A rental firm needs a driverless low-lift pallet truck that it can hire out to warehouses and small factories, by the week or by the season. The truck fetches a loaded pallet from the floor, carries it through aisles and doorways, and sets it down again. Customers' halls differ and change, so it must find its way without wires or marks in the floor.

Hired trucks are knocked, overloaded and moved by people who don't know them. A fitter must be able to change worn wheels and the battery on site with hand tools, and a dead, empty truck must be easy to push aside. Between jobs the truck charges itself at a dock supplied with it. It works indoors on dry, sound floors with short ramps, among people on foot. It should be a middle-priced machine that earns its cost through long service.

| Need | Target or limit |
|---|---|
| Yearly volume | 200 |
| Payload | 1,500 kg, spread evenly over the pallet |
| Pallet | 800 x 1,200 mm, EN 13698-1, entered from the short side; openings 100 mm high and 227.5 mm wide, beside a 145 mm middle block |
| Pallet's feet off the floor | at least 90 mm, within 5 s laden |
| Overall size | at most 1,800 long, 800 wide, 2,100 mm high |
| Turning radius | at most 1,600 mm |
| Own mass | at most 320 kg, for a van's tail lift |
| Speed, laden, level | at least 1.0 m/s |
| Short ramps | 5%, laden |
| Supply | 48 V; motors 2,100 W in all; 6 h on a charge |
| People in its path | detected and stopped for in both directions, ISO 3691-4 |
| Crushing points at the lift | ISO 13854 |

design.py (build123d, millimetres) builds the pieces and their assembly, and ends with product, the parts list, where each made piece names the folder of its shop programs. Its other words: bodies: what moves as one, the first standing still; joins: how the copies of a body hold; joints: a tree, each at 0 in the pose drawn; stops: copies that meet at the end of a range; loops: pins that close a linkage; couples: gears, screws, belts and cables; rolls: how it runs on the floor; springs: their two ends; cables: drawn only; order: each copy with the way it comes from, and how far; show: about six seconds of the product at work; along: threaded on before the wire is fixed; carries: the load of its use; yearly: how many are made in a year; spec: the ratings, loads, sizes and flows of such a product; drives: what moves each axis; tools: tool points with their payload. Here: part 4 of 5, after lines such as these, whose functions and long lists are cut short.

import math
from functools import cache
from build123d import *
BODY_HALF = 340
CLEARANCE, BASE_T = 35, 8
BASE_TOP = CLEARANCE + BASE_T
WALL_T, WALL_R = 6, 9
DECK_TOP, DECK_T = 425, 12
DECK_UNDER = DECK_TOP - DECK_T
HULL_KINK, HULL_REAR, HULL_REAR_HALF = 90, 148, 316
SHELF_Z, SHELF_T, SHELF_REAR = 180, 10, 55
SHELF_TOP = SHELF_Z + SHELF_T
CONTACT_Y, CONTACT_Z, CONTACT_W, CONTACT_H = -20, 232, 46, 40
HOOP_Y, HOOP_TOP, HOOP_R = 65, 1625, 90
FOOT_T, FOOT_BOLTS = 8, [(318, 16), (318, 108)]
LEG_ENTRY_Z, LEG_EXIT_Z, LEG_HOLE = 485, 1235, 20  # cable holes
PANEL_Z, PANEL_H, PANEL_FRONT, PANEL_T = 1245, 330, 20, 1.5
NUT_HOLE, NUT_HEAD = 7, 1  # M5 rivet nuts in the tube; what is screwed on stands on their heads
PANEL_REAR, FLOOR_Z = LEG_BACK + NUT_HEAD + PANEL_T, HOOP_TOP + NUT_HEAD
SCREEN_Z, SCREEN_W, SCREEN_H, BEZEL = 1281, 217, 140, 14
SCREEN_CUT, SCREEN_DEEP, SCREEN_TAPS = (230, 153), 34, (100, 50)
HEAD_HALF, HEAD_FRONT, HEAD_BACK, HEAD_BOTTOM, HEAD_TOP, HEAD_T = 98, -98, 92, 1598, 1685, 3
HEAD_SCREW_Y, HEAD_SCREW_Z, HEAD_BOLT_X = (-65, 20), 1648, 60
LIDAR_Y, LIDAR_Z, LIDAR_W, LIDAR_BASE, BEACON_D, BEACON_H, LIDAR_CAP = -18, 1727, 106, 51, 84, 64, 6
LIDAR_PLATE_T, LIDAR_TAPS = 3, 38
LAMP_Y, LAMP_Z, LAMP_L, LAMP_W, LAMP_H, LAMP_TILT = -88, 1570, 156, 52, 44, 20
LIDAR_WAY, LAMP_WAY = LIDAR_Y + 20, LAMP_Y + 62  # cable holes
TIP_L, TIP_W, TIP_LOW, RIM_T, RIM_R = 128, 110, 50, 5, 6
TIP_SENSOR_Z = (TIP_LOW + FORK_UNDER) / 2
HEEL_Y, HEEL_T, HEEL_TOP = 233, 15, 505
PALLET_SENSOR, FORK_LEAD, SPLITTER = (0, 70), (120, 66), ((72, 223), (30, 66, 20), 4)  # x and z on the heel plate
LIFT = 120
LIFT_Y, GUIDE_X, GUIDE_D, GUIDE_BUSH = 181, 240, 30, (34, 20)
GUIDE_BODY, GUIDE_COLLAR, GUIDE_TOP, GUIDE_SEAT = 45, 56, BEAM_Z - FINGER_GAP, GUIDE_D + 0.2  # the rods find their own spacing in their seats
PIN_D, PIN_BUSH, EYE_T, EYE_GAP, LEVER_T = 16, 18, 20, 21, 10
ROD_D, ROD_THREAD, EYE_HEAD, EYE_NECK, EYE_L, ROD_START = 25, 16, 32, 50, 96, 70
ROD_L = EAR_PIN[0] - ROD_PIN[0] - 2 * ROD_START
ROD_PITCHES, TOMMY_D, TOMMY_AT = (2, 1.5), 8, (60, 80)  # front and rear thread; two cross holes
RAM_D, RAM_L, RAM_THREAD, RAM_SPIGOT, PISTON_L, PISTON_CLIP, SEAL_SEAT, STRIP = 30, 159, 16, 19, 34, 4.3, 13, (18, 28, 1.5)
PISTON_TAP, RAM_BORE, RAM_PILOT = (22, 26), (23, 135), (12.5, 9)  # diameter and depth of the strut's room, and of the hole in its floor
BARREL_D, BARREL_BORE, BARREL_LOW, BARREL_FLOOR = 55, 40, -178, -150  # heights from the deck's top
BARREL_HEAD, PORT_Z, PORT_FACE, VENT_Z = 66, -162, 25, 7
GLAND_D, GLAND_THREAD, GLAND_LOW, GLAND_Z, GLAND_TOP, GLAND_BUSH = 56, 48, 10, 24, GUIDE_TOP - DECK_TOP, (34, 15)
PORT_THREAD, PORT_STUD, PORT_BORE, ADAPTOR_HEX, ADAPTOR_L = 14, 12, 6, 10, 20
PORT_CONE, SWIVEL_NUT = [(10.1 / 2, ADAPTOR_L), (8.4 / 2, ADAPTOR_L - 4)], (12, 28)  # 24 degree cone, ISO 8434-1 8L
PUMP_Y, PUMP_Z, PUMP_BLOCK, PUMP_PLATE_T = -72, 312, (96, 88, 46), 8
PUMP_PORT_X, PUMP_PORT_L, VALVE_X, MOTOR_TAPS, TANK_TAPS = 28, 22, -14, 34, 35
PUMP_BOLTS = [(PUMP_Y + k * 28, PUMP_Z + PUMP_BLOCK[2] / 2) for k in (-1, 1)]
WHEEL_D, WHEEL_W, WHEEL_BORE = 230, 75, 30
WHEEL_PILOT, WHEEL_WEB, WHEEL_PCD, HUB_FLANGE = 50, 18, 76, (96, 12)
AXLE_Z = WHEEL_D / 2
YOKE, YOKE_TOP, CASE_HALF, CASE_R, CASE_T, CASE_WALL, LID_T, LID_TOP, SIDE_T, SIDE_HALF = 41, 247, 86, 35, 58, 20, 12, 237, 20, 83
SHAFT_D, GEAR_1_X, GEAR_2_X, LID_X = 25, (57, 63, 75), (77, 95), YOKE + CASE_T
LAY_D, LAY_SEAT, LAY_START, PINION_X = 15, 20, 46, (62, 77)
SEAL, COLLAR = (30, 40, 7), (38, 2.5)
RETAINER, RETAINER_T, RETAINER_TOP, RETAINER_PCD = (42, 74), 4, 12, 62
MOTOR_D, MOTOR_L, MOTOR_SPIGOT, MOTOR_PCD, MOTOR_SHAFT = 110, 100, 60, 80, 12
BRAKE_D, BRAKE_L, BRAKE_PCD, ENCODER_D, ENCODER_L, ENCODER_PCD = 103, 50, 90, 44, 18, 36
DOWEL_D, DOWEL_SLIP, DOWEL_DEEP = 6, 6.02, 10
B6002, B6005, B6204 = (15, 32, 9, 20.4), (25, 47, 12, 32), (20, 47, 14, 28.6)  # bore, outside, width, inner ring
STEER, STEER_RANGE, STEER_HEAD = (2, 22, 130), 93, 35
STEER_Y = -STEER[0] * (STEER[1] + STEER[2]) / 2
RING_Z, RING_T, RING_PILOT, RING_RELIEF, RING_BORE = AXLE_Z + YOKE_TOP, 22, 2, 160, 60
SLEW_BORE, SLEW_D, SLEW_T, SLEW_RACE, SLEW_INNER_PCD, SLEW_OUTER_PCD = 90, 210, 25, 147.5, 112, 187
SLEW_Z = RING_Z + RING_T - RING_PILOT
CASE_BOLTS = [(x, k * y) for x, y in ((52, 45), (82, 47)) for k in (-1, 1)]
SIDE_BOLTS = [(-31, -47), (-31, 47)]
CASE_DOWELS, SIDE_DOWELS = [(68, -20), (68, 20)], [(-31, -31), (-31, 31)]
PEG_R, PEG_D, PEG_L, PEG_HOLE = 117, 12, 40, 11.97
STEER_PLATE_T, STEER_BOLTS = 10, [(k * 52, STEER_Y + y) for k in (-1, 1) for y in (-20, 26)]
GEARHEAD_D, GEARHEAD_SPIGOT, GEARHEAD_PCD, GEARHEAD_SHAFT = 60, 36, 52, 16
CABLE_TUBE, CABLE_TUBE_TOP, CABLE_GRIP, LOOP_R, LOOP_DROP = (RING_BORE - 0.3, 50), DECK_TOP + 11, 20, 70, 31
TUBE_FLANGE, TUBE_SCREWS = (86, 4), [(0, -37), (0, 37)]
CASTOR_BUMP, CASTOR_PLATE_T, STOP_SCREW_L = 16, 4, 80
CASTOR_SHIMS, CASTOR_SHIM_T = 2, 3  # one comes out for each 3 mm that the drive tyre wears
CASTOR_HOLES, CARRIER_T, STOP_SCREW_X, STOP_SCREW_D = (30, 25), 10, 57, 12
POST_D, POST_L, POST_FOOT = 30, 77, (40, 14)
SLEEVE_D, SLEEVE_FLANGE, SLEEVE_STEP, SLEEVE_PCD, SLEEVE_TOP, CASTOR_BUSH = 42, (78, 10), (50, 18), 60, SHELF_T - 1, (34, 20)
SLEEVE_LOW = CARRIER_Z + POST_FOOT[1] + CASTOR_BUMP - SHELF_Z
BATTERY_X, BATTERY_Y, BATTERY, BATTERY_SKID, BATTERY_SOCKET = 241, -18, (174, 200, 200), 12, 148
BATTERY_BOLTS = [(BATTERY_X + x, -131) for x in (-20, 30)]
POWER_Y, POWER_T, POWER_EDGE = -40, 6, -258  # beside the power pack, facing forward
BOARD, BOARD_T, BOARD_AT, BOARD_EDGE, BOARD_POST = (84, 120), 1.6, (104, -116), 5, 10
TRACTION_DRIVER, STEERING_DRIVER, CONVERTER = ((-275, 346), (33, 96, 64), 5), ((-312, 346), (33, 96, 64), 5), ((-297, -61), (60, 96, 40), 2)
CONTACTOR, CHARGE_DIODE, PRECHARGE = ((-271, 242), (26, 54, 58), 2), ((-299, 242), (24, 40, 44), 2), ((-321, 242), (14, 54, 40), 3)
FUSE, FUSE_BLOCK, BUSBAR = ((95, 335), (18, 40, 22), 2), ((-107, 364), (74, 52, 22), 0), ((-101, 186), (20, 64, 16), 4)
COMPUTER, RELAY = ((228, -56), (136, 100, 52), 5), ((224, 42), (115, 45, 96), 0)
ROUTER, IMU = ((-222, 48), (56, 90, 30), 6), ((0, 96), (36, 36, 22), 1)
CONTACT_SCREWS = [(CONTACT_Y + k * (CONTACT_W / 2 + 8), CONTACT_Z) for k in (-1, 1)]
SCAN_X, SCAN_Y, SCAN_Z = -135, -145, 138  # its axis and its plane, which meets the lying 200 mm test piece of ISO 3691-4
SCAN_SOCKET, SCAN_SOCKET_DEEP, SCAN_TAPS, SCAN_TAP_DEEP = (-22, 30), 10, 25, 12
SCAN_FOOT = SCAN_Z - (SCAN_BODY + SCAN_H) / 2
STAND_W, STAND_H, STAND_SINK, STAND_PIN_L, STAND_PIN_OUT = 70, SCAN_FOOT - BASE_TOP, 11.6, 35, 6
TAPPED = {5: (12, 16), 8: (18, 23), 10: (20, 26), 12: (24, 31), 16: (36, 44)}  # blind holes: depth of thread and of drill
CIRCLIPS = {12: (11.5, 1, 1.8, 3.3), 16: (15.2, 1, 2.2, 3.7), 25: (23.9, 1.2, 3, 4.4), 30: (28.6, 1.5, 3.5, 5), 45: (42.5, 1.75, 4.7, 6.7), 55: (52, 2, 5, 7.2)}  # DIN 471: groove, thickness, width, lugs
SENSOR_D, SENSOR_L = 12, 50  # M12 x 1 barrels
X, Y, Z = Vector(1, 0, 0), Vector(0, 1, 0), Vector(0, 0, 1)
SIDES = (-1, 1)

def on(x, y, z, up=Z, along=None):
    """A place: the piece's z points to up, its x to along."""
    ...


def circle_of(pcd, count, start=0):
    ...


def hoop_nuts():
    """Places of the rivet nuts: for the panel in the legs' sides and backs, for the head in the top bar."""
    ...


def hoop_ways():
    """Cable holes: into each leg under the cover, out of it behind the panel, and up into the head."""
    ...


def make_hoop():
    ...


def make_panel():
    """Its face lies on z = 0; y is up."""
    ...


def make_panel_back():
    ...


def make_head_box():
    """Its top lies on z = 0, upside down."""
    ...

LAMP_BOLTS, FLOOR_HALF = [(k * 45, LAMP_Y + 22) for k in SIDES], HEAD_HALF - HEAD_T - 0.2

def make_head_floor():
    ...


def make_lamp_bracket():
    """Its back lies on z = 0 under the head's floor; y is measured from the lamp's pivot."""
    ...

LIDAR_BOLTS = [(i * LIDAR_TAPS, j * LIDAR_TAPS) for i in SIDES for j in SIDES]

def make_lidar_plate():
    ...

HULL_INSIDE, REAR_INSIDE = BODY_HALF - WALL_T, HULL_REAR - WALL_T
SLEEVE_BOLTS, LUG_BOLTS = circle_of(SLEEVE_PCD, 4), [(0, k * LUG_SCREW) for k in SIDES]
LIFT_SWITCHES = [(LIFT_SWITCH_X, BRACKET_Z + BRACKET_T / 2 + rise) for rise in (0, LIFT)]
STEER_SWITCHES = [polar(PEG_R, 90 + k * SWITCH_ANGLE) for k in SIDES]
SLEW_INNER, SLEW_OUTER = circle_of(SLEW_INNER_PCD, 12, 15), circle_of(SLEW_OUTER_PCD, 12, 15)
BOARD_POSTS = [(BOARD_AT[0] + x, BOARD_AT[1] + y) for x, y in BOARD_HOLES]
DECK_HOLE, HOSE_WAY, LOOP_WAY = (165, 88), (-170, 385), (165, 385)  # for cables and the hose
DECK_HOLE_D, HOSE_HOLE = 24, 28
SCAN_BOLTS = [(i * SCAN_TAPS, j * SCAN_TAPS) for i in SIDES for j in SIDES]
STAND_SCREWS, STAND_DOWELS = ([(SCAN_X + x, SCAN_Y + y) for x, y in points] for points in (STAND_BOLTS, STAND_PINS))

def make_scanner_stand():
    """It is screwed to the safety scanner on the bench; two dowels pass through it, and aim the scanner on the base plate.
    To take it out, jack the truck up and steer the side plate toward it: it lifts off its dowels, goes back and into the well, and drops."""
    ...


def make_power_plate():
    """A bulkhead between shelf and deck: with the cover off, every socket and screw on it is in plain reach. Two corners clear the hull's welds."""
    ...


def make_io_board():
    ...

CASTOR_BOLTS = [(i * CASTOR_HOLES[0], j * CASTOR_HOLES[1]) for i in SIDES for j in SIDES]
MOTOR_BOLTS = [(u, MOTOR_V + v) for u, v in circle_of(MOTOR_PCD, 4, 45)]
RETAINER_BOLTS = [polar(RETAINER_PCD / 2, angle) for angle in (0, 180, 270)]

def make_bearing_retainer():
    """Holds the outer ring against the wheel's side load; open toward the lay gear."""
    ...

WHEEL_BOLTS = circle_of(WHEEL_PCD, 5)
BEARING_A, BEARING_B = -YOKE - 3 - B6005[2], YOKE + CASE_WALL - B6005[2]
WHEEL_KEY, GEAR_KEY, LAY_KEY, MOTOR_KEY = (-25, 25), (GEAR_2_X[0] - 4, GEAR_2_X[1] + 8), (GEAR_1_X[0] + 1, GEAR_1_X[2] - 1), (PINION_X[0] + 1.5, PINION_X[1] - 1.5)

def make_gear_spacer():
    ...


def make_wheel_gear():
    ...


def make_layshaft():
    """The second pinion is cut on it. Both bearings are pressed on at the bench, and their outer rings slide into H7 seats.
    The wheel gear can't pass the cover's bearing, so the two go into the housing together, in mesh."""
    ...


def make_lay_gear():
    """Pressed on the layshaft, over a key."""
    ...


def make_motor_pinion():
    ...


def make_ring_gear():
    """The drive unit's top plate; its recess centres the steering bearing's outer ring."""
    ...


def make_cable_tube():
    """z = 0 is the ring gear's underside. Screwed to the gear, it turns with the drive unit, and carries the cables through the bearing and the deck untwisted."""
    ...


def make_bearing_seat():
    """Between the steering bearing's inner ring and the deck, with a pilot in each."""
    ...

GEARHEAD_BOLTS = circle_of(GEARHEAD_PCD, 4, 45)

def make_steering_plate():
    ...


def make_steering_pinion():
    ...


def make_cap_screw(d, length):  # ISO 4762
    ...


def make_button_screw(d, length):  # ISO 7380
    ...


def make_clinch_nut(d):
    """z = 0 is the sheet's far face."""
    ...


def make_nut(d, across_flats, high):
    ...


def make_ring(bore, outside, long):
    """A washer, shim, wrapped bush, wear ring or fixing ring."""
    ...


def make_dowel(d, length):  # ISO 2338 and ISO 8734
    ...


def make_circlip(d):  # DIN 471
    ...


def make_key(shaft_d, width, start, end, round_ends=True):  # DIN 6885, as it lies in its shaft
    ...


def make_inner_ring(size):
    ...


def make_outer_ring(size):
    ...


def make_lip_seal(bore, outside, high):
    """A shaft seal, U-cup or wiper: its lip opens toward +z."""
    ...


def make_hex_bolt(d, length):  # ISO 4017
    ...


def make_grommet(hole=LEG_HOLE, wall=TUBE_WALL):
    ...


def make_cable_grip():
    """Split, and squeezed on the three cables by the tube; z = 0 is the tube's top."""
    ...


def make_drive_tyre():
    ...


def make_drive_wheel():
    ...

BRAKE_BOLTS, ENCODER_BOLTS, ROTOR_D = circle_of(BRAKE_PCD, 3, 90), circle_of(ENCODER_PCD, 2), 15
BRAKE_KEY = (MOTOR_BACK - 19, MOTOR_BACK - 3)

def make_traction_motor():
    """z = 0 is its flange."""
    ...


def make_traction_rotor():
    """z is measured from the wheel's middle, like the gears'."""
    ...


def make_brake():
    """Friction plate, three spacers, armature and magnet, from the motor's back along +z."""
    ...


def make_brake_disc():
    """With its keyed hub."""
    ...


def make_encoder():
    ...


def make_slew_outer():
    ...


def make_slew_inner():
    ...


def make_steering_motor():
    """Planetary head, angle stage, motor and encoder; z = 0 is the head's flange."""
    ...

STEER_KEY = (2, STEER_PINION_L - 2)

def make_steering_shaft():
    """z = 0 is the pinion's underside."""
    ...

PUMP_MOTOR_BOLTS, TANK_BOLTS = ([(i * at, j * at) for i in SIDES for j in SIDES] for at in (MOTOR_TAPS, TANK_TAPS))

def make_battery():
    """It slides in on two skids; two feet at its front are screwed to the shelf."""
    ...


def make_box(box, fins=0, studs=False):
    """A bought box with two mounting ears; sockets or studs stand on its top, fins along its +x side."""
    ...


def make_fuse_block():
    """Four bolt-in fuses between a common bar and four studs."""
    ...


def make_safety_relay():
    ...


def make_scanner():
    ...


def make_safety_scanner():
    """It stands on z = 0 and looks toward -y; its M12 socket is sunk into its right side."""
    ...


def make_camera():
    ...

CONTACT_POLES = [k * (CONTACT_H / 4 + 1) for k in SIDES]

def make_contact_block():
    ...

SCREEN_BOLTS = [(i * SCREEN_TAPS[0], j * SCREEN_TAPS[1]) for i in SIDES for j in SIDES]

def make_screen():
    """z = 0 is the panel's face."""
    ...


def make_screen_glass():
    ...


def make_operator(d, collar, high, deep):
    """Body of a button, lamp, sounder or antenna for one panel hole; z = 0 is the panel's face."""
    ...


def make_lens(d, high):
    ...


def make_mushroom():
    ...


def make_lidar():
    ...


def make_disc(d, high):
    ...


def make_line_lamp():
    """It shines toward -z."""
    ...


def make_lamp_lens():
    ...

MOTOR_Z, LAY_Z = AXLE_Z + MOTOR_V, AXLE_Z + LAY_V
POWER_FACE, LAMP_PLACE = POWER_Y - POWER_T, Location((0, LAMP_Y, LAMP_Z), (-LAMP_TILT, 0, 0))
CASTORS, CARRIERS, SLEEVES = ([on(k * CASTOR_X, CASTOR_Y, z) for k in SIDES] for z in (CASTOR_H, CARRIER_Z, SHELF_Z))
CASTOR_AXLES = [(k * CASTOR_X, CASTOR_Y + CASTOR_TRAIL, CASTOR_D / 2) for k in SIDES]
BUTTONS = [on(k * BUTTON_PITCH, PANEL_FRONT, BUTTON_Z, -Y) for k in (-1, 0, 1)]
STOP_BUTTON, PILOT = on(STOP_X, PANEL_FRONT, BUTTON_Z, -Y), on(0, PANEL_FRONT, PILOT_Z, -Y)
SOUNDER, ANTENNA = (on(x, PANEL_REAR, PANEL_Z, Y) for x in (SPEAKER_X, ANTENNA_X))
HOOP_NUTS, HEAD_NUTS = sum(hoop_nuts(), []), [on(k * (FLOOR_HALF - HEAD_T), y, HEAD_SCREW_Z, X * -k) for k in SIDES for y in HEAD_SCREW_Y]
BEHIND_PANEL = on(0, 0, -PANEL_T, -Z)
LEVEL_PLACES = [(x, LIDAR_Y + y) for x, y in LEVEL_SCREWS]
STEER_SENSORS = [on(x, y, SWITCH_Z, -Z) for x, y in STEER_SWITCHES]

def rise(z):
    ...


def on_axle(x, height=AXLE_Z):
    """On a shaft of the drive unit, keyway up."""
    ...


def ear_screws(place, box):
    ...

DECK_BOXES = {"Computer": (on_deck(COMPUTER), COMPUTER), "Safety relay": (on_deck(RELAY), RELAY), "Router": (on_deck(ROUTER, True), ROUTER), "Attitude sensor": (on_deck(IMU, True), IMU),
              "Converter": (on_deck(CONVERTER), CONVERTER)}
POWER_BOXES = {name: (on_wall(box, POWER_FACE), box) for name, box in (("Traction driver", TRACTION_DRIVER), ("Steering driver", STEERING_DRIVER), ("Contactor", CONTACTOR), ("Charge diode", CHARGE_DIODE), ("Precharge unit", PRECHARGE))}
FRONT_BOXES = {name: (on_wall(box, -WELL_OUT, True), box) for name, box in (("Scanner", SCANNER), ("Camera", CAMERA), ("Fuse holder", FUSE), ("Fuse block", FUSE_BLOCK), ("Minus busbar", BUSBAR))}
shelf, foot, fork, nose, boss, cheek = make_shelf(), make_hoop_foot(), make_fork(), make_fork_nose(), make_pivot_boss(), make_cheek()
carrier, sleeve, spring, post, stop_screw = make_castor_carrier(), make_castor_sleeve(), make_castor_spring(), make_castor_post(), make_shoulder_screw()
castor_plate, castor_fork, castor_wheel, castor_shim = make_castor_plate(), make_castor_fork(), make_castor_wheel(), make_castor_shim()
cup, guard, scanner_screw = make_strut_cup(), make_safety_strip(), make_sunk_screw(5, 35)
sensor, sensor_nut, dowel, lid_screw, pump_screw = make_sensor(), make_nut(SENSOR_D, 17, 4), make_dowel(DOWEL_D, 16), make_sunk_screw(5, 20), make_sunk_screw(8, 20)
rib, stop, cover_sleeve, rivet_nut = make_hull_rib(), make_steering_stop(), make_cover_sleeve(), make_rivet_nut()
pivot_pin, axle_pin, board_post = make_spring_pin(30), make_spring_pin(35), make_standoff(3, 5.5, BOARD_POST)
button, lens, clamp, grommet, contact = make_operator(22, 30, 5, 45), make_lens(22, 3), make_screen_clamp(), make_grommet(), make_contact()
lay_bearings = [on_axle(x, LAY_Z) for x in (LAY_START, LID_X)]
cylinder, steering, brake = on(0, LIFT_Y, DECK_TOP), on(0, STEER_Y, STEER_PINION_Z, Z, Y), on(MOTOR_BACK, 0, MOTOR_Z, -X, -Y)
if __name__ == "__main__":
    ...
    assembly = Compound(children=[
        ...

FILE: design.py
        *[on_axle(0) * on(x, y, -WHEEL_WEB / 2, -Z) * make_cap_screw(8, 30) for x, y in WHEEL_BOLTS],  # Wheel screw
        on_axle(0) * make_drive_wheel(),  # Drive wheel-1
        on_axle(0) * make_drive_tyre(),  # Drive tyre-1
        on_axle(0) * make_key(WHEEL_BORE, 8, *WHEEL_KEY),  # Wheel key-1
        on_axle(-WHEEL_W / 2 - CIRCLIPS[WHEEL_BORE][1]) * make_circlip(WHEEL_BORE),  # Wheel circlip-1
        *[on_axle(x) * make_inner_ring(B6005) for x in (BEARING_A, BEARING_B)],  # Wheel bearing inner
        *[on_axle(x) * make_outer_ring(B6005) for x in (BEARING_A, BEARING_B)],  # Wheel bearing outer
        *[on_axle(x) * make_circlip(SHAFT_D) for x in (BEARING_A - CIRCLIPS[SHAFT_D][1], GEAR_2_X[1])],  # Shaft circlip
        on(YOKE + CASE_WALL, 0, AXLE_Z, X) * make_bearing_retainer(),  # Bearing retainer-1
        *[on(YOKE + CASE_WALL + RETAINER_T, u, AXLE_Z + v, X) * make_cap_screw(5, 14) for u, v in RETAINER_BOLTS],  # Retainer screw
        on_axle(YOKE) * make_lip_seal(*SEAL),  # Shaft seal-1
        on_axle(BEARING_B + B6005[2]) * make_gear_spacer(),  # Gear spacer-1
        on_axle(GEAR_2_X[0]) * make_wheel_gear(),  # Wheel gear-1
        on_axle(0) * make_key(SHAFT_D, 8, *GEAR_2_X, False),  # Gear key-1
        on_axle(0, LAY_Z) * make_layshaft(),  # Layshaft-1
        on_axle(GEAR_1_X[0], LAY_Z) * make_lay_gear(),  # Lay gear-1
        on_axle(0, LAY_Z) * make_key(LAY_SEAT, 6, *LAY_KEY),  # Lay key-1
        *[place * make_inner_ring(B6002) for place in lay_bearings],  # Lay bearing inner
        *[place * make_outer_ring(B6002) for place in lay_bearings],  # Lay bearing outer
        on(YOKE, 0, MOTOR_Z, X) * make_traction_motor(),  # Traction motor-1
        on_axle(0, MOTOR_Z) * make_traction_rotor(),  # Traction rotor-1
        *[on(YOKE + CASE_WALL - 7, u, AXLE_Z + v, X) * make_cap_screw(6, 22) for u, v in MOTOR_BOLTS],  # Motor screw
        on_axle(PINION_X[0], MOTOR_Z) * make_motor_pinion(),  # Motor pinion-1
        on_axle(0, MOTOR_Z) * make_key(MOTOR_SHAFT, 4, *MOTOR_KEY),  # Motor key-1
        on_axle(PINION_X[1], MOTOR_Z) * make_circlip(MOTOR_SHAFT),  # Motor circlip-1
        brake * make_brake(),  # Brake-1
        on_axle(sum(BRAKE_KEY) / 2, MOTOR_Z) * make_brake_disc(),  # Brake disc-1
        on_axle(0, MOTOR_Z) * make_key(ROTOR_D, 5, *BRAKE_KEY),  # Brake key-1
        *[brake * on(x, y, BRAKE_L) * make_cap_screw(5, 60) for x, y in BRAKE_BOLTS],  # Brake screw
        brake * rise(BRAKE_L) * make_encoder(),  # Encoder-1
        brake * rise(BRAKE_L + 4) * make_ring(ROTOR_D, 27, 7),  # Encoder disc-1
        *[brake * on(x, y, BRAKE_L + ENCODER_L) * make_cap_screw(3, 25) for x, y in ENCODER_BOLTS],  # Encoder screw
        on(0, 0, RING_Z) * make_ring_gear(),  # Ring gear-1
        *[on(x, y, SLEW_Z - 11) * make_cap_screw(8, 25) for x, y in [*CASE_BOLTS, *SIDE_BOLTS]],  # Yoke screw
        *[on(x, y, RING_Z - 7.5) * dowel for x, y in [*CASE_DOWELS, *SIDE_DOWELS]],  # Yoke dowel
        on(0, PEG_R, RING_Z) * make_dowel(PEG_D, PEG_L),  # Steering peg-1
        on(0, 0, RING_Z) * make_cable_tube(),  # Cable tube-1
        *[on(x, y, SLEW_Z - 2 + TUBE_FLANGE[1]) * make_cap_screw(5, 14) for x, y in TUBE_SCREWS],  # Cable tube screw
        on(0, 0, CABLE_TUBE_TOP) * make_cable_grip(),  # Cable grip-1
        on(0, 0, SLEW_Z) * make_slew_outer(),  # Steering bearing outer-1
        on(0, 0, SLEW_Z) * make_slew_inner(),  # Steering bearing inner-1
        *[on(x, y, SLEW_Z + SLEW_T - 8.6) * make_cap_screw(8, 30) for x, y in SLEW_OUTER],  # Outer ring screw
        on(0, 0, SLEW_Z + SLEW_T) * make_bearing_seat(),  # Bearing seat-1
        *[on(x, y, DECK_TOP) * make_cap_screw(8, 35) for x, y in SLEW_INNER],  # Inner ring screw
        *[place * sensor for place in STEER_SENSORS],  # Steering switch

        *[on(x, y, DECK_TOP) * sensor_nut for x, y in STEER_SWITCHES],  # Steering switch nut
        on(0, STEER_Y, DECK_UNDER - STEER_PLATE_T) * make_steering_plate(),  # Steering plate-1
        *[on(x, y, DECK_UNDER - STEER_PLATE_T, -Z) * make_cap_screw(8, 20) for x, y in STEER_BOLTS],  # Steering plate screw
        on(0, STEER_Y, DECK_UNDER) * make_steering_motor(),  # Steering motor-1
        *[on(x, STEER_Y + y, DECK_UNDER - STEER_PLATE_T, -Z) * make_cap_screw(5, 18) for x, y in GEARHEAD_BOLTS],  # Gearhead screw
        steering * make_steering_shaft(),  # Steering shaft-1
        steering * make_steering_pinion(),  # Steering pinion-1
        steering * make_key(GEARHEAD_SHAFT, 5, *STEER_KEY),  # Steering key-1
        steering * rise(-1) * make_circlip(GEARHEAD_SHAFT),  # Steering circlip-1

        *[place * carrier for place in CARRIERS],  # Castor carrier
        *[place * post for place in CARRIERS],  # Castor post
        *[place * rise(CARRIER_T) * spring for place in CARRIERS],  # Castor spring
        *[place * sleeve for place in SLEEVES],  # Castor sleeve
        *[place * rise(z) * make_ring(POST_D + 0.06, *CASTOR_BUSH) for place in SLEEVES for z in (SLEEVE_LOW + 1, SLEEVE_TOP - CASTOR_BUSH[1] - 1)],  # Castor bush
        *[place * on(x, y, SHELF_T) * make_cap_screw(8, 18) for place in SLEEVES for x, y in SLEEVE_BOLTS],  # Post screw
        *[place * on(k * STOP_SCREW_X, 0, -STOP_SCREW_L, -Z) * stop_screw for place in SLEEVES for k in SIDES],  # Castor stop screw
        *[place * rise(k * CASTOR_SHIM_T) * castor_shim for place in CASTORS for k in range(CASTOR_SHIMS)],  # Castor shim
        *[place * castor_plate for place in CASTORS],  # Castor plate
        *[place * castor_fork for place in CASTORS],  # Castor fork
        *[on(*at, X) * castor_wheel for at in CASTOR_AXLES],  # Castor wheel
        *[place * on(x, y, -CASTOR_PLATE_T, -Z) * make_cap_screw(8, 20) for place in CASTORS for x, y in CASTOR_BOLTS],  # Castor screw

        on(BATTERY_X, BATTERY_Y, SHELF_TOP) * make_battery(),  # Battery-1
        *[on(x, y, SHELF_TOP + 3) * make_cap_screw(6, 12) for x, y in BATTERY_BOLTS],  # Battery screw
        on(0, POWER_Y, 0, -Y) * make_power_plate(),  # Power plate-1
        POWER_BOXES["Traction driver"][0] * make_box(TRACTION_DRIVER, 7),  # Traction driver-1
        POWER_BOXES["Steering driver"][0] * make_box(STEERING_DRIVER, 7),  # Steering driver-1
        POWER_BOXES["Contactor"][0] * make_box(CONTACTOR, studs=True),  # Contactor-1
        POWER_BOXES["Charge diode"][0] * make_box(CHARGE_DIODE, studs=True),  # Charge diode-1
        POWER_BOXES["Precharge unit"][0] * make_box(PRECHARGE, studs=True),  # Precharge unit-1
        *[screw * make_cap_screw(4, 8) for box in POWER_BOXES.values() for screw in ear_screws(*box)],  # Power box screw
        DECK_BOXES["Computer"][0] * make_box(COMPUTER, 5),  # Computer-1
        DECK_BOXES["Safety relay"][0] * make_safety_relay(),  # Safety relay-1
        DECK_BOXES["Router"][0] * make_box(ROUTER),  # Router-1
        DECK_BOXES["Attitude sensor"][0] * make_box(IMU),  # Attitude sensor-1
        DECK_BOXES["Converter"][0] * make_box(CONVERTER, 4),  # Converter-1
        *[screw * make_cap_screw(4, 8) for box in DECK_BOXES.values() for screw in ear_screws(*box)],  # Deck box screw
        on(*BOARD_AT, DECK_TOP + BOARD_POST) * make_io_board(),  # IO board-1
        *[on(x, y, DECK_TOP) * board_post for x, y in BOARD_POSTS],  # Board standoff
        *[on(x, y, DECK_TOP + BOARD_POST + BOARD_T) * make_cap_screw(3, 6) for x, y in BOARD_POSTS],  # Board screw
        FRONT_BOXES["Scanner"][0] * make_scanner(),  # Scanner-1
        FRONT_BOXES["Camera"][0] * make_camera(),  # Camera-1
        FRONT_BOXES["Fuse holder"][0] * make_box(FUSE, studs=True),  # Fuse holder-1
        FRONT_BOXES["Fuse block"][0] * make_fuse_block(),  # Fuse block-1
        FRONT_BOXES["Minus busbar"][0] * make_box(BUSBAR, studs=True),  # Minus busbar-1
        *[screw * make_cap_screw(4, 8) for box in FRONT_BOXES.values() for screw in ear_screws(*box)],  # Front box screw
        on(SCAN_X, SCAN_Y, SCAN_FOOT) * make_safety_scanner(),  # Safety scanner-1
        on(SCAN_X, SCAN_Y, BASE_TOP) * make_scanner_stand(),  # Scanner stand-1
        *[on(SCAN_X + x, SCAN_Y + y, BASE_TOP + 0.2, -Z) * scanner_screw for x, y in SCAN_BOLTS],  # Scanner screw
        *[on(x, y, BASE_TOP - STAND_PIN_OUT) * make_dowel(DOWEL_D, STAND_PIN_L) for x, y in STAND_DOWELS],  # Stand dowel
        *[on(x, y, CLEARANCE, -Z) * make_cap_screw(6, 20) for x, y in STAND_SCREWS],  # Stand screw
        on(-BODY_HALF, CONTACT_Y, CONTACT_Z, -X) * make_contact_block(),  # Contact block-1
        *[on(-BODY_HALF - 2, CONTACT_Y, CONTACT_Z + z, -X) * contact for z in CONTACT_POLES],  # Charging contact
        *[on(-HULL_INSIDE + 8, CONTACT_Y, CONTACT_Z + z, X) * make_nut(5, 8, 4.7) for z in CONTACT_POLES],  # Contact nut
        *[on(-BODY_HALF - 2, y, z, -X) * make_button_screw(4, 8) for y, z in CONTACT_SCREWS],  # Contact screw

        on(0, 0, 0) * make_hoop(),  # Hoop-1
        on(0, 0, DECK_TOP + FOOT_T, -Z, -X) * foot,  # Hoop foot-1
        on(0, 0, DECK_TOP) * foot,  # Hoop foot-2
        *[on(k * x, y, DECK_TOP + FOOT_T) * make_cap_screw(10, 20) for k in SIDES for x, y in FOOT_BOLTS],  # Foot screw
        *[place * grommet for place in hoop_ways()[:4]],  # Grommet
        on(HOSE_WAY[0], HULL_REAR, HOSE_WAY[1], Y) * make_grommet(HOSE_HOLE, WALL_T),  # Hose grommet-1
        *[place * make_grommet(LEG_HOLE, WALL_T) for place in (on(LOOP_WAY[0], HULL_REAR, LOOP_WAY[1], Y), on(0, HOOP_Y, FLOOR_Z + HEAD_T))],  # Plate grommet
        on(*DECK_HOLE, DECK_TOP) * make_grommet(DECK_HOLE_D, DECK_T),  # Deck grommet-1
        *[place * rivet_nut for place in HOOP_NUTS],  # Rivet nut
        on(0, PANEL_FRONT, PANEL_Z, Y, -X) * make_panel(),  # Panel-1
        *[place * rise(NUT_HEAD + PANEL_T) * make_button_screw(5, 16) for place in hoop_nuts()[0]],  # Panel screw
        on(0, PANEL_REAR, PANEL_Z, -Y) * make_panel_back(),  # Panel back-1
        *[place * rise(NUT_HEAD + PANEL_T) * make_button_screw(5, 16) for place in hoop_nuts()[1]],  # Panel back screw
        on(0, PANEL_FRONT, SCREEN_Z, -Y) * make_screen(),  # Screen-1
        on(0, PANEL_FRONT - 4, SCREEN_Z, -Y) * make_screen_glass(),  # Screen glass-1
        *[on(k * SCREEN_TAPS[0], PANEL_FRONT + SCREEN_DEEP + 2, SCREEN_Z, -Y, X * k) * clamp for k in SIDES],  # Screen clamp
        *[on(x, PANEL_FRONT + SCREEN_DEEP + 2, SCREEN_Z + z, Y) * make_cap_screw(4, 8) for x, z in SCREEN_BOLTS],  # Screen screw
        BUTTONS[0] * button,  # Red button-1
        BUTTONS[1] * button,  # Green button-1
        BUTTONS[2] * button,  # Grey button-1
        BUTTONS[0] * rise(5) * lens,  # Red lens-1
        BUTTONS[1] * rise(5) * lens,  # Green lens-1
        BUTTONS[2] * rise(5) * lens,  # Grey lens-1
        STOP_BUTTON * make_operator(22, 30, 11, 47),  # Stop button-1
        STOP_BUTTON * rise(11) * make_mushroom(),  # Stop head-1
        SOUNDER * make_operator(22, 45, 12, 30),  # Sounder-1
        *[place * BEHIND_PANEL * make_ring(22, 29, 6) for place in [*BUTTONS, STOP_BUTTON, SOUNDER]],  # Fixing ring
        PILOT * make_operator(8, 10, 2.5, 22),  # Pilot lamp-1
        PILOT * BEHIND_PANEL * make_nut(8, 10, 2.5),  # Pilot nut-1
        ANTENNA * make_operator(12, 46, 15, 20),  # Antenna-1
        ANTENNA * BEHIND_PANEL * sensor_nut,  # Antenna nut-1
        on(0, 0, FLOOR_Z) * make_head_floor(),  # Head floor-1
        *[place * make_clinch_nut(5) for place in HEAD_NUTS],  # Head floor nut
        *[on(x, y, FLOOR_Z + HEAD_T) * make_clinch_nut(6) for x, y in LAMP_BOLTS],  # Lamp bracket nut
        *[place * rise(NUT_HEAD + HEAD_T) * make_cap_screw(5, 16) for place in hoop_nuts()[2]],  # Head floor screw
        on(0, 0, HEAD_TOP, -Z, -X) * make_head_box(),  # Head box-1
        *[on(x, y, HEAD_TOP - HEAD_T, -Z) * make_clinch_nut(6) for x, y in LEVEL_PLACES],  # Head box nut
        *[on(k * HEAD_HALF, y, HEAD_SCREW_Z, X * k) * make_button_screw(5, 10) for k in SIDES for y in HEAD_SCREW_Y],  # Head box screw
        *[on(0, y, z) * make_grommet(LEG_HOLE, HEAD_T) for y, z in ((LAMP_WAY, FLOOR_Z + HEAD_T), (LIDAR_WAY, HEAD_TOP))],  # Head grommet
        on(0, LAMP_Y, FLOOR_Z, -Z, -X) * make_lamp_bracket(),  # Lamp bracket-1
        *[on(x, y, FLOOR_Z - HEAD_T, -Z) * make_cap_screw(6, 12) for x, y in LAMP_BOLTS],  # Lamp bracket screw
        LAMP_PLACE * make_line_lamp(),  # Line lamp-1
        LAMP_PLACE * rise(-LAMP_H / 2) * make_lamp_lens(),  # Lamp lens-1
        *[on(k * (LAMP_L / 2 + HEAD_T), LAMP_Y, LAMP_Z, X * k) * make_cap_screw(6, 12) for k in SIDES],  # Lamp screw
        on(0, LIDAR_Y, LIDAR_Z - LIDAR_PLATE_T) * make_lidar_plate(),  # Lidar plate-1
        *[on(x, y, LIDAR_Z) * make_hex_bolt(6, 55) for x, y in LEVEL_PLACES],  # Levelling screw
        *[on(x, y, z) * make_nut(6, 10, 5.2) for z in (LIDAR_Z - LIDAR_PLATE_T - 5.2, HEAD_TOP) for x, y in LEVEL_PLACES],  # Levelling nut
        on(0, LIDAR_Y, LIDAR_Z) * make_lidar(),  # Lidar-1
        on(0, LIDAR_Y, LIDAR_Z + LIDAR_BASE) * make_disc(BEACON_D, BEACON_H),  # Beacon-1
        on(0, LIDAR_Y, LIDAR_Z + LIDAR_BASE + BEACON_H) * make_lens(BEACON_D + 4, LIDAR_CAP),  # Lidar cap-1
        *[on(x, LIDAR_Y + y, LIDAR_Z - LIDAR_PLATE_T, -Z) * make_cap_screw(5, 10) for x, y in LIDAR_BOLTS],  # Lidar screw
    ])

BLACK, WHITE, ZINC, STEEL = "#17171b paint", "#f2f2f4 plastic", "zinc steel", "ground steel"
S235, S355, DC01, C45, ALLOY, CASE, SHAFT, ALU = "mild steel S235", "structural steel S355", "steel DC01", "steel C45", "alloy steel 42CrMo4", "case-hardening steel 16MnCr5", "hardened shaft steel", "aluminium 6061-T6"


def made(material, finish, *names):
    return {name: {"folder": name.lower().replace(" ", "_"), "material": material, "finish": finish} for name in names}


def standard(size, *names):
    return {name: {"bought": size} for name in names}


def unit(sold_as, name, material, finish, grams, *threads, **more):
    return {name: {"bought": sold_as, "material": material, "finish": finish, "grams": grams, **({"threads": list(threads)} if threads else {}), **more}}


def tapped(d, pitch, start, end):
    return {"male": False, "d": d, "pitch": pitch, "from": list(start), "to": list(end)}


def taps(d, pitch, points, start, end):
    return [tapped(d, pitch, (x, y, start), (x, y, end)) for x, y in points]


def male(d, pitch, start, end):
    return {"male": True, "d": d, "pitch": pitch, "from": [0, 0, start], "to": [0, 0, end]}


def threaded(piece, *threads):
    return {name: {**entry, "threads": list(threads)} for name, entry in piece.items()}


def circlip(d, name):
    return unit(f"shaft circlip DIN 471 {d} x {CIRCLIPS[d][1]}", name, "spring steel", "blackened spring steel", round(d * d / 220, 1), flexible=True)


def bush(size, name, grams):
    """Sold oversize, it takes its size from a seat reamed H7."""
    return unit(f"wrapped composite bush {size}", name, "mild steel strip with sintered bronze and PTFE lining", "tin-plated steel", grams)


def barrel_sensor(sold_as, name):
    return {**unit(sold_as, name, "brass", "nickel", 35, male(SENSOR_D, 1, 0, 8 - SENSOR_L)), **unit("thin nut M12 x 1", name + " nut", "brass", "nickel", 4, *taps(SENSOR_D, 1, [(0, 0)], 0, 4))}


def push_button(colour, shade, kind="lit, 24 V"):
    sold_as = f"flush push button switch for a 22 mm hole, {colour.lower()}, {kind}"
    return {**unit(sold_as, colour + " button", "plastic", "dark grey plastic", 25, male(22, 1.5, 0, -14)), **unit(sold_as, colour + " lens", "plastic", shade + " plastic", 1.5)}


MOTOR = "brushless servo motor 48 V 900 W, 2500 rpm, 3.4 N m, with rear shaft"
GEARMOTOR = "right-angle planetary gearbox 35:1 with brushless servo motor 48 V 400 W, 3000 rpm, and absolute encoder, PL d"
BRAKE, ENCODER = "spring-applied brake 8 N m, 24 V, bore 15, 103 x 50, flange, with latching hand release and its monitoring switch", "sine-cosine encoder kit 1024 lines, 5 V, PL d, bore 15"
SLEW, WHEEL = "crossed roller slewing bearing 90 x 210 x 25, sealed, 76 kN static", "polyurethane drive wheel 230 x 75, bore 50, five holes on 76, cast iron, 1100 kg"
PORT_SEAL = "bonded seal M14, 14.7 x 22 x 1.5, nitrile, 400 bar"
EDGE = "safety edge switch 20 x 20 on an aluminium rail, bent to pattern, 830 long, 24 V, with 8k2 end resistor"
CASTOR = "swivel castor, top plate 78 x 68, 75 x 35 polyurethane, 250 kg"
LIDAR, LAMP = "navigation lidar 360 degrees, PoE 24 V 10 W, with red beacon ring", "LED line lamp, blue, 24 V 18 W"
SCREEN, STOP = "touch screen 10.1 inch, PoE 24 V 8 W", "mushroom emergency stop switch for a 22 mm hole, two channels, 24 V"

pieces = {
    **made("ABS", WHITE, "Cover"),
    **made(S355, BLACK, "Base plate", "Shelf", "Battery stop", "Deck gusset", "Guide stay", "Hull rib", "Steering stop", "Cheek", "Crank lug", "Head beam", "Rod bracket", "Fork", "Pivot boss"),
    **made(S355, BLACK, "Crank tube", "Crank plate", "Link", "Rocker hub", "Rocker arm", "Rocker ear", "Castor carrier"),
    **made(S355, ZINC, "Link lug"),
    **made(S355, "blackened steel", "Castor sleeve"),
    **made(S235, BLACK, "Well wall", "Well front", "Skirt", "Skirt stay", "Rear panel", "Power plate", "Hoop", "Hoop foot", "Head floor", "Head box", "Lamp bracket", "Lidar plate", "Hand guard"),
    **threaded(made(S355, BLACK, "Deck"), *taps(SENSOR_D, 1, STEER_SWITCHES, 0, DECK_T)),
    **threaded(made(S355, BLACK, "Heel plate"), *taps(SENSOR_D, 1, [PALLET_SENSOR], 0, HEEL_T)),
    **threaded(made(S235, BLACK, "Hull"), *(tapped(SENSOR_D, 1, (x, REAR_INSIDE, z), (x, HULL_REAR, z)) for x, z in LIFT_SWITCHES)),
    **threaded(made(S235, BLACK, "Fork nose"), tapped(SENSOR_D, 1, (0, TIP_L - RIM_T, TIP_SENSOR_Z), (0, TIP_L, TIP_SENSOR_Z))),
    **made(DC01, BLACK, "Panel", "Panel back"),
    **made(S235, ZINC, "Rod cap", "Steering plate", "Pump plate", "Bearing retainer", "Screen clamp", "Castor shim"),
    **made(C45, "blackened steel", "Guide housing", "Bearing seat", "Gear spacer", "Wheel hub"),
    **threaded(made(C45, "blackened steel", "Barrel"), tapped(GLAND_THREAD, 1.5, (0, 0, GLAND_Z), (0, 0, GLAND_LOW - 1)), tapped(PORT_THREAD, 1.5, (-PORT_FACE, 0, PORT_Z), (-10, 0, PORT_Z))),
    **threaded(made(C45, "blackened steel", "Gland"), male(GLAND_THREAD, 1.5, GLAND_LOW, GLAND_Z - 3)),
    **threaded(made(SHAFT, "chrome", "Ram"), male(RAM_THREAD, 1.5, -RAM_SPIGOT, -3)),
    **threaded(made(C45, "blackened steel", "Piston"), *taps(RAM_THREAD, 1.5, [(0, 0)], PISTON_L, PISTON_L - PISTON_TAP[0])),
    **threaded(made(C45, ZINC, "Push rod"), *taps(ROD_THREAD, ROD_PITCHES[0], [(0, 0)], 0, TAPPED[ROD_THREAD][0]), *taps(ROD_THREAD, ROD_PITCHES[1], [(0, 0)], ROD_L, ROD_L - TAPPED[ROD_THREAD][0])),
    **threaded(made(ALLOY, ZINC, "Rod eye"), male(ROD_THREAD, ROD_PITCHES[0], EYE_L, EYE_NECK + 5)),
    **threaded(made(ALLOY, ZINC, "Fine rod eye"), male(ROD_THREAD, ROD_PITCHES[1], EYE_L, EYE_NECK + 5)),
    **made(ALLOY, STEEL, "Link pin"),
    **made(ALLOY, "blackened steel", "Wheel shaft", "Ring gear", "Ram strut", "Strut cup"),
    **made(CASE, STEEL, "Wheel gear", "Layshaft", "Lay gear", "Motor pinion", "Steering pinion"),
    **made(SHAFT, STEEL, "Guide rod", "Crank shaft", "Rocker pivot", "Wheel axle"),
    **made(ALU, "aluminium", "Gear housing", "Gear cover", "Side plate", "Yoke bridge", "Cable tube", "Scanner stand"),
    **made(S355, "chrome", "Castor post"),
    **made("spring steel", "blackened steel", "Castor spring"),
    **made("FR4", "green", "IO board"),

    # Screws in the drive unit, the lift, the castors and the scanner's stand, the piston and the gland are set with threadlocker, which is not listed
    "Cover screw": {"bought": "ISO7380 M6x14", "finish": ZINC},
    **standard("ISO7380 M5x16", "Panel screw", "Panel back screw"),
    **standard("ISO7380 M5x10", "Head box screw", "Edge screw"),
    **standard("ISO7380 M4x8", "Contact screw"),
    **standard("ISO10642 M8x20", "Pump screw"),
    **standard("ISO10642 M5x35", "Scanner screw"),
    **standard("ISO10642 M5x20", "Gear cover screw"),  # the grease and the joint's liquid gasket are not listed
    **standard("ISO4762 M10x20", "Rod screw", "Foot screw"),
    **standard("ISO4762 M8x35", "Inner ring screw", "Side plate screw"),
    **standard("ISO4762 M8x30", "Outer ring screw", "Wheel screw"),
    **standard("ISO4762 M8x25", "Yoke screw"),
    **standard("ISO4762 M8x20", "Steering plate screw", "Lug screw", "Castor screw"),
    **standard("ISO4762 M8x18", "Post screw"),
    **standard("ISO4017 M6x55", "Levelling screw"),
    **standard("ISO4762 M6x22", "Motor screw"),
    **standard("ISO4762 M6x20", "Cap screw", "Pump motor screw", "Stand screw"),
    **standard("ISO4762 M6x14", "Pump plate screw", "Keeper screw"),
    **standard("ISO4762 M6x12", "Lamp screw", "Lamp bracket screw", "Battery screw"),
    **standard("ISO4762 M5x60", "Brake screw"),
    **standard("ISO4762 M5x18", "Gearhead screw"),
    **standard("ISO4762 M5x16", "Head floor screw"),
    **standard("ISO4762 M5x14", "Retainer screw", "Cable tube screw"),
    **standard("ISO4762 M5x12", "Tank screw"),
    **standard("ISO4762 M5x10", "Lidar screw"),
    **standard("ISO4762 M4x8", "Splitter screw", "Deck box screw", "Power box screw", "Front box screw", "Screen screw"),
    **standard("ISO4762 M3x25", "Encoder screw"),
    **standard("ISO4762 M3x6", "Board screw"),
    **standard("ISO4035 M16", "Rod nut"),
    **standard("ISO4035 M16x1.5", "Fine rod nut"),
    **standard("CLINCH M6", "Cover nut", "Lamp bracket nut", "Head box nut"),
    **standard("CLINCH M5", "Head floor nut"),
    **standard("ISO4032 M6", "Levelling nut"),
    **standard("ISO4032 M5", "Contact nut"),
    **standard("ISO2338 6x16", "Cover dowel", "Yoke dowel", "Side plate dowel"),
    **standard("ISO2338 6x35", "Stand dowel"),
    **standard("BEARING 6204", "Load bearing inner", "Load bearing outer"),
    **standard("BEARING 6005", "Wheel bearing inner", "Wheel bearing outer"),
    **standard("BEARING 6002", "Lay bearing inner", "Lay bearing outer"),
    **circlip(GUIDE_BODY, "Guide circlip"), **circlip(BARREL_D, "Barrel circlip"), **circlip(PIN_D, "Pin circlip"), **circlip(WHEEL_BORE, "Wheel circlip"),
    **circlip(SHAFT_D, "Shaft circlip"), **circlip(MOTOR_SHAFT, "Motor circlip"), **circlip(GEARHEAD_SHAFT, "Steering circlip"), **circlip(RAM_D, "Piston circlip"),
    **bush("30 x 34 x 20", "Guide bush", 30), **bush("30 x 34 x 20", "Castor bush", 30), **bush("30 x 34 x 15", "Gland bush", 22), **bush("20 x 23 x 25", "Rocker bush", 19),
    **bush("30 x 34 x 26, flanged 42 x 2", "Crank bush", 46),
    **bush("16 x 18 x 20", "Link bush", 8), **bush("16 x 18 x 20", "Eye bush", 8),
    **unit("hardened dowel pin 12 m6 x 40, steel, ISO 8734", "Steering peg", "hardened steel, 60 HRC", STEEL, 35.5),
    **unit("blind rivet nut M5, flat head, sheet 0.5-3, steel", "Rivet nut", "steel", ZINC, 2, *taps(5, 0.8, [(0, 0)], -6.5, -12)),
    **unit("support washer DIN 988 20 x 28 x 2", "Wheel shim", "spring steel", STEEL, 5),
    **unit("support washer DIN 988 45 x 55 x 3", "Guide shim", "spring steel", STEEL, 18),
    **unit("slotted spring pin ISO 8752 5 x 30, heavy duty", "Pivot pin", "spring steel", "blackened spring steel", 3),
    **unit("slotted spring pin ISO 8752 5 x 35, heavy duty", "Axle pin", "spring steel", "blackened spring steel", 3),
    **unit("parallel key DIN6885 A 8 x 7 x 50", "Wheel key", C45, STEEL, 21),
    **unit("parallel key DIN6885 B 8 x 7 x 18", "Gear key", ALLOY, STEEL, 8),
    **unit("parallel key DIN6885 A 6 x 6 x 16", "Lay key", C45, STEEL, 4),
    **unit("parallel key DIN6885 A 5 x 5 x 20", "Steering key", ALLOY, STEEL, 4),
    **unit("parallel key DIN6885 A 5 x 5 x 16", "Brake key", C45, STEEL, 3),
    **unit("parallel key DIN6885 A 4 x 4 x 12", "Motor key", C45, STEEL, 1.4),
    **unit("shoulder screw 12 x 80, M10, ISO 7379, 12.9", "Castor stop screw", "steel", STEEL, 95, male(10, 1.5, -STOP_SCREW_L, -STOP_SCREW_L - 16)),
    **unit("flanged spacer sleeve 6.2 x 8 x 3, flange 15 x 1", "Cover sleeve", "steel", ZINC, 1.6),
    **unit("male-female hexagon standoff M3 x 10 + 6", "Board standoff", "brass", "brass", 2, male(3, 0.5, 0, -6), *taps(3, 0.5, [(0, 0)], BOARD_POST, 2)),
    **unit("rubber grommet for a 20 mm hole", "Grommet", "rubber EPDM", "black rubber", 1),
    **unit("rubber grommet for a 20 mm hole in 6 mm plate", "Plate grommet", "rubber EPDM", "black rubber", 1.5),
    **unit("rubber grommet for a 20 mm hole in 3 mm plate", "Head grommet", "rubber EPDM", "black rubber", 1),
    **unit("rubber grommet for a 28 mm hole in 6 mm plate", "Hose grommet", "rubber EPDM", "black rubber", 2),
    **unit("rubber grommet for a 24 mm hole in 12 mm plate", "Deck grommet", "rubber EPDM", "black rubber", 2),
    **unit("rubber grommet for a 14 mm hole in 15 mm plate", "Heel grommet", "rubber EPDM", "black rubber", 1.5),
    **unit("rubber grommet for a 14 mm hole in 10 mm plate", "Lug grommet", "rubber EPDM", "black rubber", 1),
    **unit("split rubber cable grommet for a 50 mm bore, three ways", "Cable grip", "rubber EPDM", "black rubber", 48),
    **unit(PORT_SEAL, "Port seal", "steel", ZINC, 1.7),
    **unit(PORT_SEAL, "Port seal lip", "rubber NBR", "black rubber", 0.1),
    **unit("rotary shaft seal 30 x 40 x 7, type A, nbr", "Shaft seal", "rubber NBR", "black rubber", 8),
    **unit("low-friction U-cup piston seal 30 x 40 x 7, NBR with PTFE face, 250 bar", "Piston seal", "rubber NBR", "black rubber", 4),
    **unit("wiper seal 30 x 38 x 5, NBR", "Wiper", "rubber NBR", "black rubber", 2.5),
    **unit("wear strip 10 x 1.5, cut to length", "Wear strip", "PTFE", "brown plastic", 3, flexible=True),
    **unit("straight stud fitting M14 x 1.5 with sealing shoulder, to 24 degree cone 8L, 400 bar", "Port adaptor", "steel", ZINC, 40, male(PORT_THREAD, 1.5, 0, -PORT_STUD), male(PORT_THREAD, 1.5, ADAPTOR_L, ADAPTOR_HEX)),
    **unit("elbow hose fitting with swivel nut M14 x 1.5, 24 degree cones 8L, DN6, 400 bar", "Hose fitting", "steel", ZINC, 60, *taps(PORT_THREAD, 1.5, [(0, 0)], SWIVEL_NUT[0], ADAPTOR_L + 2)),

    **unit(WHEEL, "Drive wheel", "cast iron", "grey paint", 5500),
    **unit(WHEEL, "Drive tyre", "polyurethane", "#7a1f1a rubber", 1300),
    **unit("polyurethane pallet roller 82 x 96, steel core, seats for 6204, 700 kg", "Load wheel", "polyurethane on steel", "#2a2a2e plastic", 1150),
    **unit(MOTOR, "Traction motor", "steel", "black paint", 4900, *taps(6, 1, circle_of(MOTOR_PCD, 4, 45), 0, -12), *taps(5, 0.8, BRAKE_BOLTS, -MOTOR_L, 12 - MOTOR_L)),
    **unit(MOTOR, "Traction rotor", "steel", STEEL, 270),
    **unit(BRAKE, "Brake", "steel", ZINC, 1700, *taps(3, 0.5, ENCODER_BOLTS, BRAKE_L, BRAKE_L - 10)),
    **unit(BRAKE, "Brake disc", "steel", "dark grey paint", 150),
    **unit(ENCODER, "Encoder", "plastic", "black plastic", 40),
    **unit(ENCODER, "Encoder disc", "aluminium", "aluminium", 10),
    **unit(SLEW, "Steering bearing outer", "bearing steel", STEEL, 3041),
    **unit(SLEW, "Steering bearing inner", "bearing steel", STEEL, 1859, *taps(8, 1.25, SLEW_INNER, SLEW_T, 0)),
    **unit(GEARMOTOR, "Steering motor", "aluminium", "black paint", 3100, *taps(5, 0.8, GEARHEAD_BOLTS, 0, 10)),
    **unit(GEARMOTOR, "Steering shaft", "steel", STEEL, 200),
    **unit(CASTOR, "Castor plate", "steel", ZINC, 190),
    **unit(CASTOR, "Castor fork", "steel", ZINC, 400),
    **unit(CASTOR, "Castor wheel", "polyurethane on steel", "#7a1f1a plastic", 450),

    **unit("hydraulic gear pump 1 cm3 in its block, with check valve and 175 bar relief", "Pump block", "aluminium", "aluminium", 1400,
           *(tapped(8, 1.25, (PUMP_BLOCK[0] / 2, y - PUMP_Y, z - PUMP_Z), (PUMP_BLOCK[0] / 2 - 18, y - PUMP_Y, z - PUMP_Z)) for y, z in PUMP_BOLTS),
           *taps(6, 1, PUMP_MOTOR_BOLTS, PUMP_BLOCK[2], PUMP_BLOCK[2] - 14), *taps(5, 0.8, TANK_BOLTS, 0, 12),
           tapped(20, 1.5, (VALVE_X, -PUMP_BLOCK[1] / 2, PUMP_BLOCK[2] / 2), (VALVE_X, 24 - PUMP_BLOCK[1] / 2, PUMP_BLOCK[2] / 2))),
    **unit("DC pump motor 48 V 800 W, 3.2 N m at 2400 rpm, with 24 V start relay", "Pump motor", "steel", "black paint", 3600),
    **unit("oil tank 0.5 l with strainer and breather", "Oil tank", "plastic", "#e6dfc8 plastic", 160),
    **unit("solenoid cartridge valve 2/2, normally shut, with flow regulator and manual override, 24 V 18 W", "Lowering valve", "steel", "black plastic", 220, male(20, 1.5, 0, -20)),
    **unit("lithium iron phosphate battery 48 V 30 Ah in a steel case, with BMS protection on CAN, thermistor, isolator switch, wake input, a fused 10 A output, and a fused charge port that wakes it", "Battery", "steel", "#2b4a78 paint", 16000),
    **unit("servo driver 48 V, 25 A, 60 A peak, CANopen, safe torque off", "Traction driver", "aluminium", "black anodised aluminium", 650),
    **unit("servo driver 48 V, 12 A, 30 A peak, CANopen, safe torque off", "Steering driver", "aluminium", "black anodised aluminium", 480),
    **unit("DC converter 48 V to 24 V, 240 W", "Converter", "aluminium", "aluminium", 420),
    **unit("contactor 48 V 100 A, 24 V coil, with mirror contact", "Contactor", "plastic", "black plastic", 260),
    **unit("ideal diode module 80 V 50 A, powered from its input", "Charge diode", "aluminium", "black anodised aluminium", 90),
    **unit("precharge relay 48 V with 22 ohm resistor, 24 V coil", "Precharge unit", "aluminium", "aluminium", 70),
    **unit("fuse holder with 80 A fuse, 58 V", "Fuse holder", "plastic", "#8c1c1c plastic", 60),
    **unit("fuse block, four ways, 58 V, with bolt-in fuses of 40, 40, 20 and 5 A and stud caps", "Fuse block", "plastic", "#8c1c1c plastic", 150),
    **unit("insulated busbar 60 V 150 A, four studs", "Minus busbar", "plastic", "black plastic", 70),
    **unit("fanless industrial computer 24 V 25 W", "Computer", "aluminium", "aluminium", 900),
    **unit("programmable safety controller 24 V, PL e, with safe speed and direction monitoring of two encoders, 16 inputs, six timed safe outputs and two complementary pairs of safe outputs", "Safety relay", "plastic", "#e3b91c plastic", 350),
    **unit("PoE Ethernet switch with Wi-Fi client, 24 V 6 W", "Router", "steel", "dark grey paint", 260),
    **unit("attitude sensor, three axes, 24 V", "Attitude sensor", "aluminium", "#b5451b paint", 50),
    **unit("safety laser scanner 80 x 80 x 86, IEC 61496 type 3, PL d, switchable protective fields to 3 m at 50 mm resolution, 80 ms, two OSSD outputs, two complementary input pairs, M12 socket, 24 V 4 W",
           "Safety scanner", "aluminium", "black paint", 600, *taps(5, 0.8, SCAN_BOLTS, 0, SCAN_TAP_DEEP)),
    **unit("obstacle lidar, range 8 m, not safety rated, for early slowing only, PoE 24 V 4 W", "Scanner", "plastic", "#1c1a2c plastic", 250),
    **unit(EDGE, "Safety edge", "rubber EPDM", "black rubber", 250),
    **unit(EDGE, "Edge rail", "aluminium", "black anodised aluminium", 210),
    **unit("self-adhesive safety strip switch 10 x 14 x 250, 24 V, four wires", "Safety strip", "rubber EPDM", "black rubber", 25),
    **unit("camera module 5 V, USB", "Camera", "plastic", "black plastic", 45),
    **unit("sensor splitter box, four ways, 24 V", "Sensor splitter", "plastic", "black plastic", 75),
    **barrel_sensor("photoelectric sensor M12, 24 V", "Tip sensor"), **barrel_sensor("photoelectric sensor M12, 24 V", "Pallet sensor"),
    **barrel_sensor("inductive proximity switch M12, 24 V, 4 mm range", "Lift switch"), **barrel_sensor("inductive proximity switch M12, 24 V, 4 mm range", "Steering switch"),
    **unit("insulating base for two charging contacts", "Contact block", "plastic", "black plastic", 30),
    **unit("charging contact 46 x 18 with M5 stud, 60 V 50 A", "Charging contact", "brass", "#e4dcb4 brass", 18, male(5, 0.8, -12, -26)),
    **unit(SCREEN, "Screen", "plastic", "black plastic", 1000, *taps(4, 0.7, SCREEN_BOLTS, -SCREEN_DEEP, 10 - SCREEN_DEEP)),
    **unit(SCREEN, "Screen glass", "glass", "#c9d2ee plastic", 80),
    **push_button("Red", "#a8323c"), **push_button("Green", "#3cf0b4", "lit, two poles, 24 V"), **push_button("Grey", "#9a9ab0", "two poles, 60 V"),
    **unit(STOP, "Stop button", "plastic", "black plastic", 45, male(22, 1.5, 0, -14)),
    **unit(STOP, "Stop head", "plastic", "#c0281e plastic", 12),
    **unit("voice sounder for a 22 mm hole, 24 V 3 W", "Sounder", "plastic", "black plastic", 45, male(22, 1.5, 0, -14)),
    **unit("fixing ring M22 x 1.5", "Fixing ring", "plastic", "black plastic", 2, *taps(22, 1.5, [(0, 0)], 0, 6)),
    **unit("pilot lamp 8 mm, 24 V", "Pilot lamp", "plastic", "#5a5ca8 plastic", 4, male(8, 0.75, 0, -14)),
    **unit("panel nut M8 x 0.75", "Pilot nut", "brass", "nickel", 1, *taps(8, 0.75, [(0, 0)], 0, 2.5)),
    **unit("Wi-Fi puck antenna, M12 stud", "Antenna", "plastic", "black plastic", 40, male(12, 1, 0, -14)),
    **unit("thin nut M12 x 1", "Antenna nut", "brass", "nickel", 4, *taps(12, 1, [(0, 0)], 0, 4)),
    **unit(LAMP, "Line lamp", "aluminium", "black paint", 520, *(tapped(6, 1, (k * LAMP_L / 2, 0, 0), (k * (LAMP_L / 2 - 12), 0, 0)) for k in SIDES)),
    **unit(LAMP, "Lamp lens", "glass", "#3c50ff plastic", 60),
    **unit(LIDAR, "Lidar", "aluminium", "#26262e paint", 600, *taps(5, 0.8, LIDAR_BOLTS, 0, 10)),
    **unit(LIDAR, "Beacon", "plastic", "#e0204a plastic", 170),
    **unit(LIDAR, "Lidar cap", "plastic", "black plastic", 30),
}


def copies(name, *numbers):
    """copies("Pin", 1, 3) names these copies."""
    return [f"{name}-{n}" for n in numbers]


def every(name, count):
    return copies(name, *range(1, count + 1))


def first(*names):
    return [name + "-1" for name in names]


def pair(name, side):
    """The two copies that belong to the left (1) or the right (2) side."""
    return copies(name, 2 * side - 1, 2 * side)


def four(name, side):
    return [*pair(name, 2 * side - 1), *pair(name, 2 * side)]


def hinge(name, on_body, moves, at, axis=X, **more):
    return {"name": name, "type": "hinge", "on": on_body, "moves": moves, "at": list(at), "axis": list(axis), **more}


HANDS = {1: "left", 2: "right"}
bodies = {
    "frame": first("Deck"),
    "drive unit": [*first("Gear housing", "Gear cover", "Side plate", "Yoke bridge", "Cable tube", "Cable grip", "Bearing retainer", "Shaft seal", "Traction motor", "Brake", "Encoder", "Ring gear", "Steering peg", "Steering bearing outer"),
                   *every("Gear cover screw", 8), *every("Cover dowel", 2), *every("Wheel bearing outer", 2), *every("Lay bearing outer", 2), *every("Motor screw", 4), *every("Brake screw", 3),
                   *every("Retainer screw", 3), *every("Encoder screw", 2), *every("Cable tube screw", 2), *every("Yoke screw", 6), *every("Yoke dowel", 4), *every("Side plate screw", 4), *every("Side plate dowel", 2), *every("Outer ring screw", 12)],
    "drive wheel": [*first("Wheel shaft", "Wheel hub", "Drive wheel", "Drive tyre", "Wheel key", "Wheel circlip", "Gear spacer", "Wheel gear", "Gear key"), *every("Wheel screw", 5), *every("Wheel bearing inner", 2), *every("Shaft circlip", 2)],
    "layshaft": [*first("Layshaft", "Lay gear", "Lay key"), *every("Lay bearing inner", 2)],
    "traction rotor": first("Traction rotor", "Motor pinion", "Motor key", "Motor circlip", "Brake disc", "Brake key", "Encoder disc"),
    "steering pinion": first("Steering shaft", "Steering pinion", "Steering key", "Steering circlip"),
    "fork frame": [*first("Heel plate", "Hand guard", "Head beam", "Ram", "Piston", "Piston seal", "Wear strip", "Piston circlip", "Ram strut", "Pallet sensor", "Pallet sensor nut", "Sensor splitter"),
                   *(copy for name in ("Pivot boss", "Rod cap", "Rod screw", "Cap screw", "Keeper screw") for copy in every(name, 4)),
                   *(copy for name in ("Cheek", "Crank lug", "Crank shaft", "Rod bracket", "Fork", "Fork nose", "Guide rod", "Rocker pivot", "Pivot pin", "Tip sensor", "Tip sensor nut", "Splitter screw", "Strut cup", "Safety strip", "Heel grommet", "Lug grommet") for copy in every(name, 2))],
}
joints = [
    hinge("steer", "frame", "drive unit", (0, 0, SLEW_Z), Z, range=[-STEER_RANGE, STEER_RANGE]),
    hinge("drive", "drive unit", "drive wheel", (0, 0, AXLE_Z)),
    hinge("layshaft", "drive unit", "layshaft", (GEAR_2_X[0], 0, LAY_Z)),
    hinge("traction rotor", "drive unit", "traction rotor", (0, 0, MOTOR_Z)),
    hinge("steering pinion", "frame", "steering pinion", (0, STEER_Y, DECK_UNDER), Z),
    {"name": "lift", "type": "slide", "on": "frame", "moves": "fork frame", "at": [0, LIFT_Y, DECK_TOP], "axis": [0, 0, 1], "range": [0, LIFT]},
]
loops, springs, wheels = [], [], [["drive", "Drive tyre-1"]]
stops = [{"joint": "lift", "at": 0, "between": first("Piston", "Barrel")}, {"joint": "lift", "at": LIFT, "between": first("Rod bracket", "Guide housing")}]
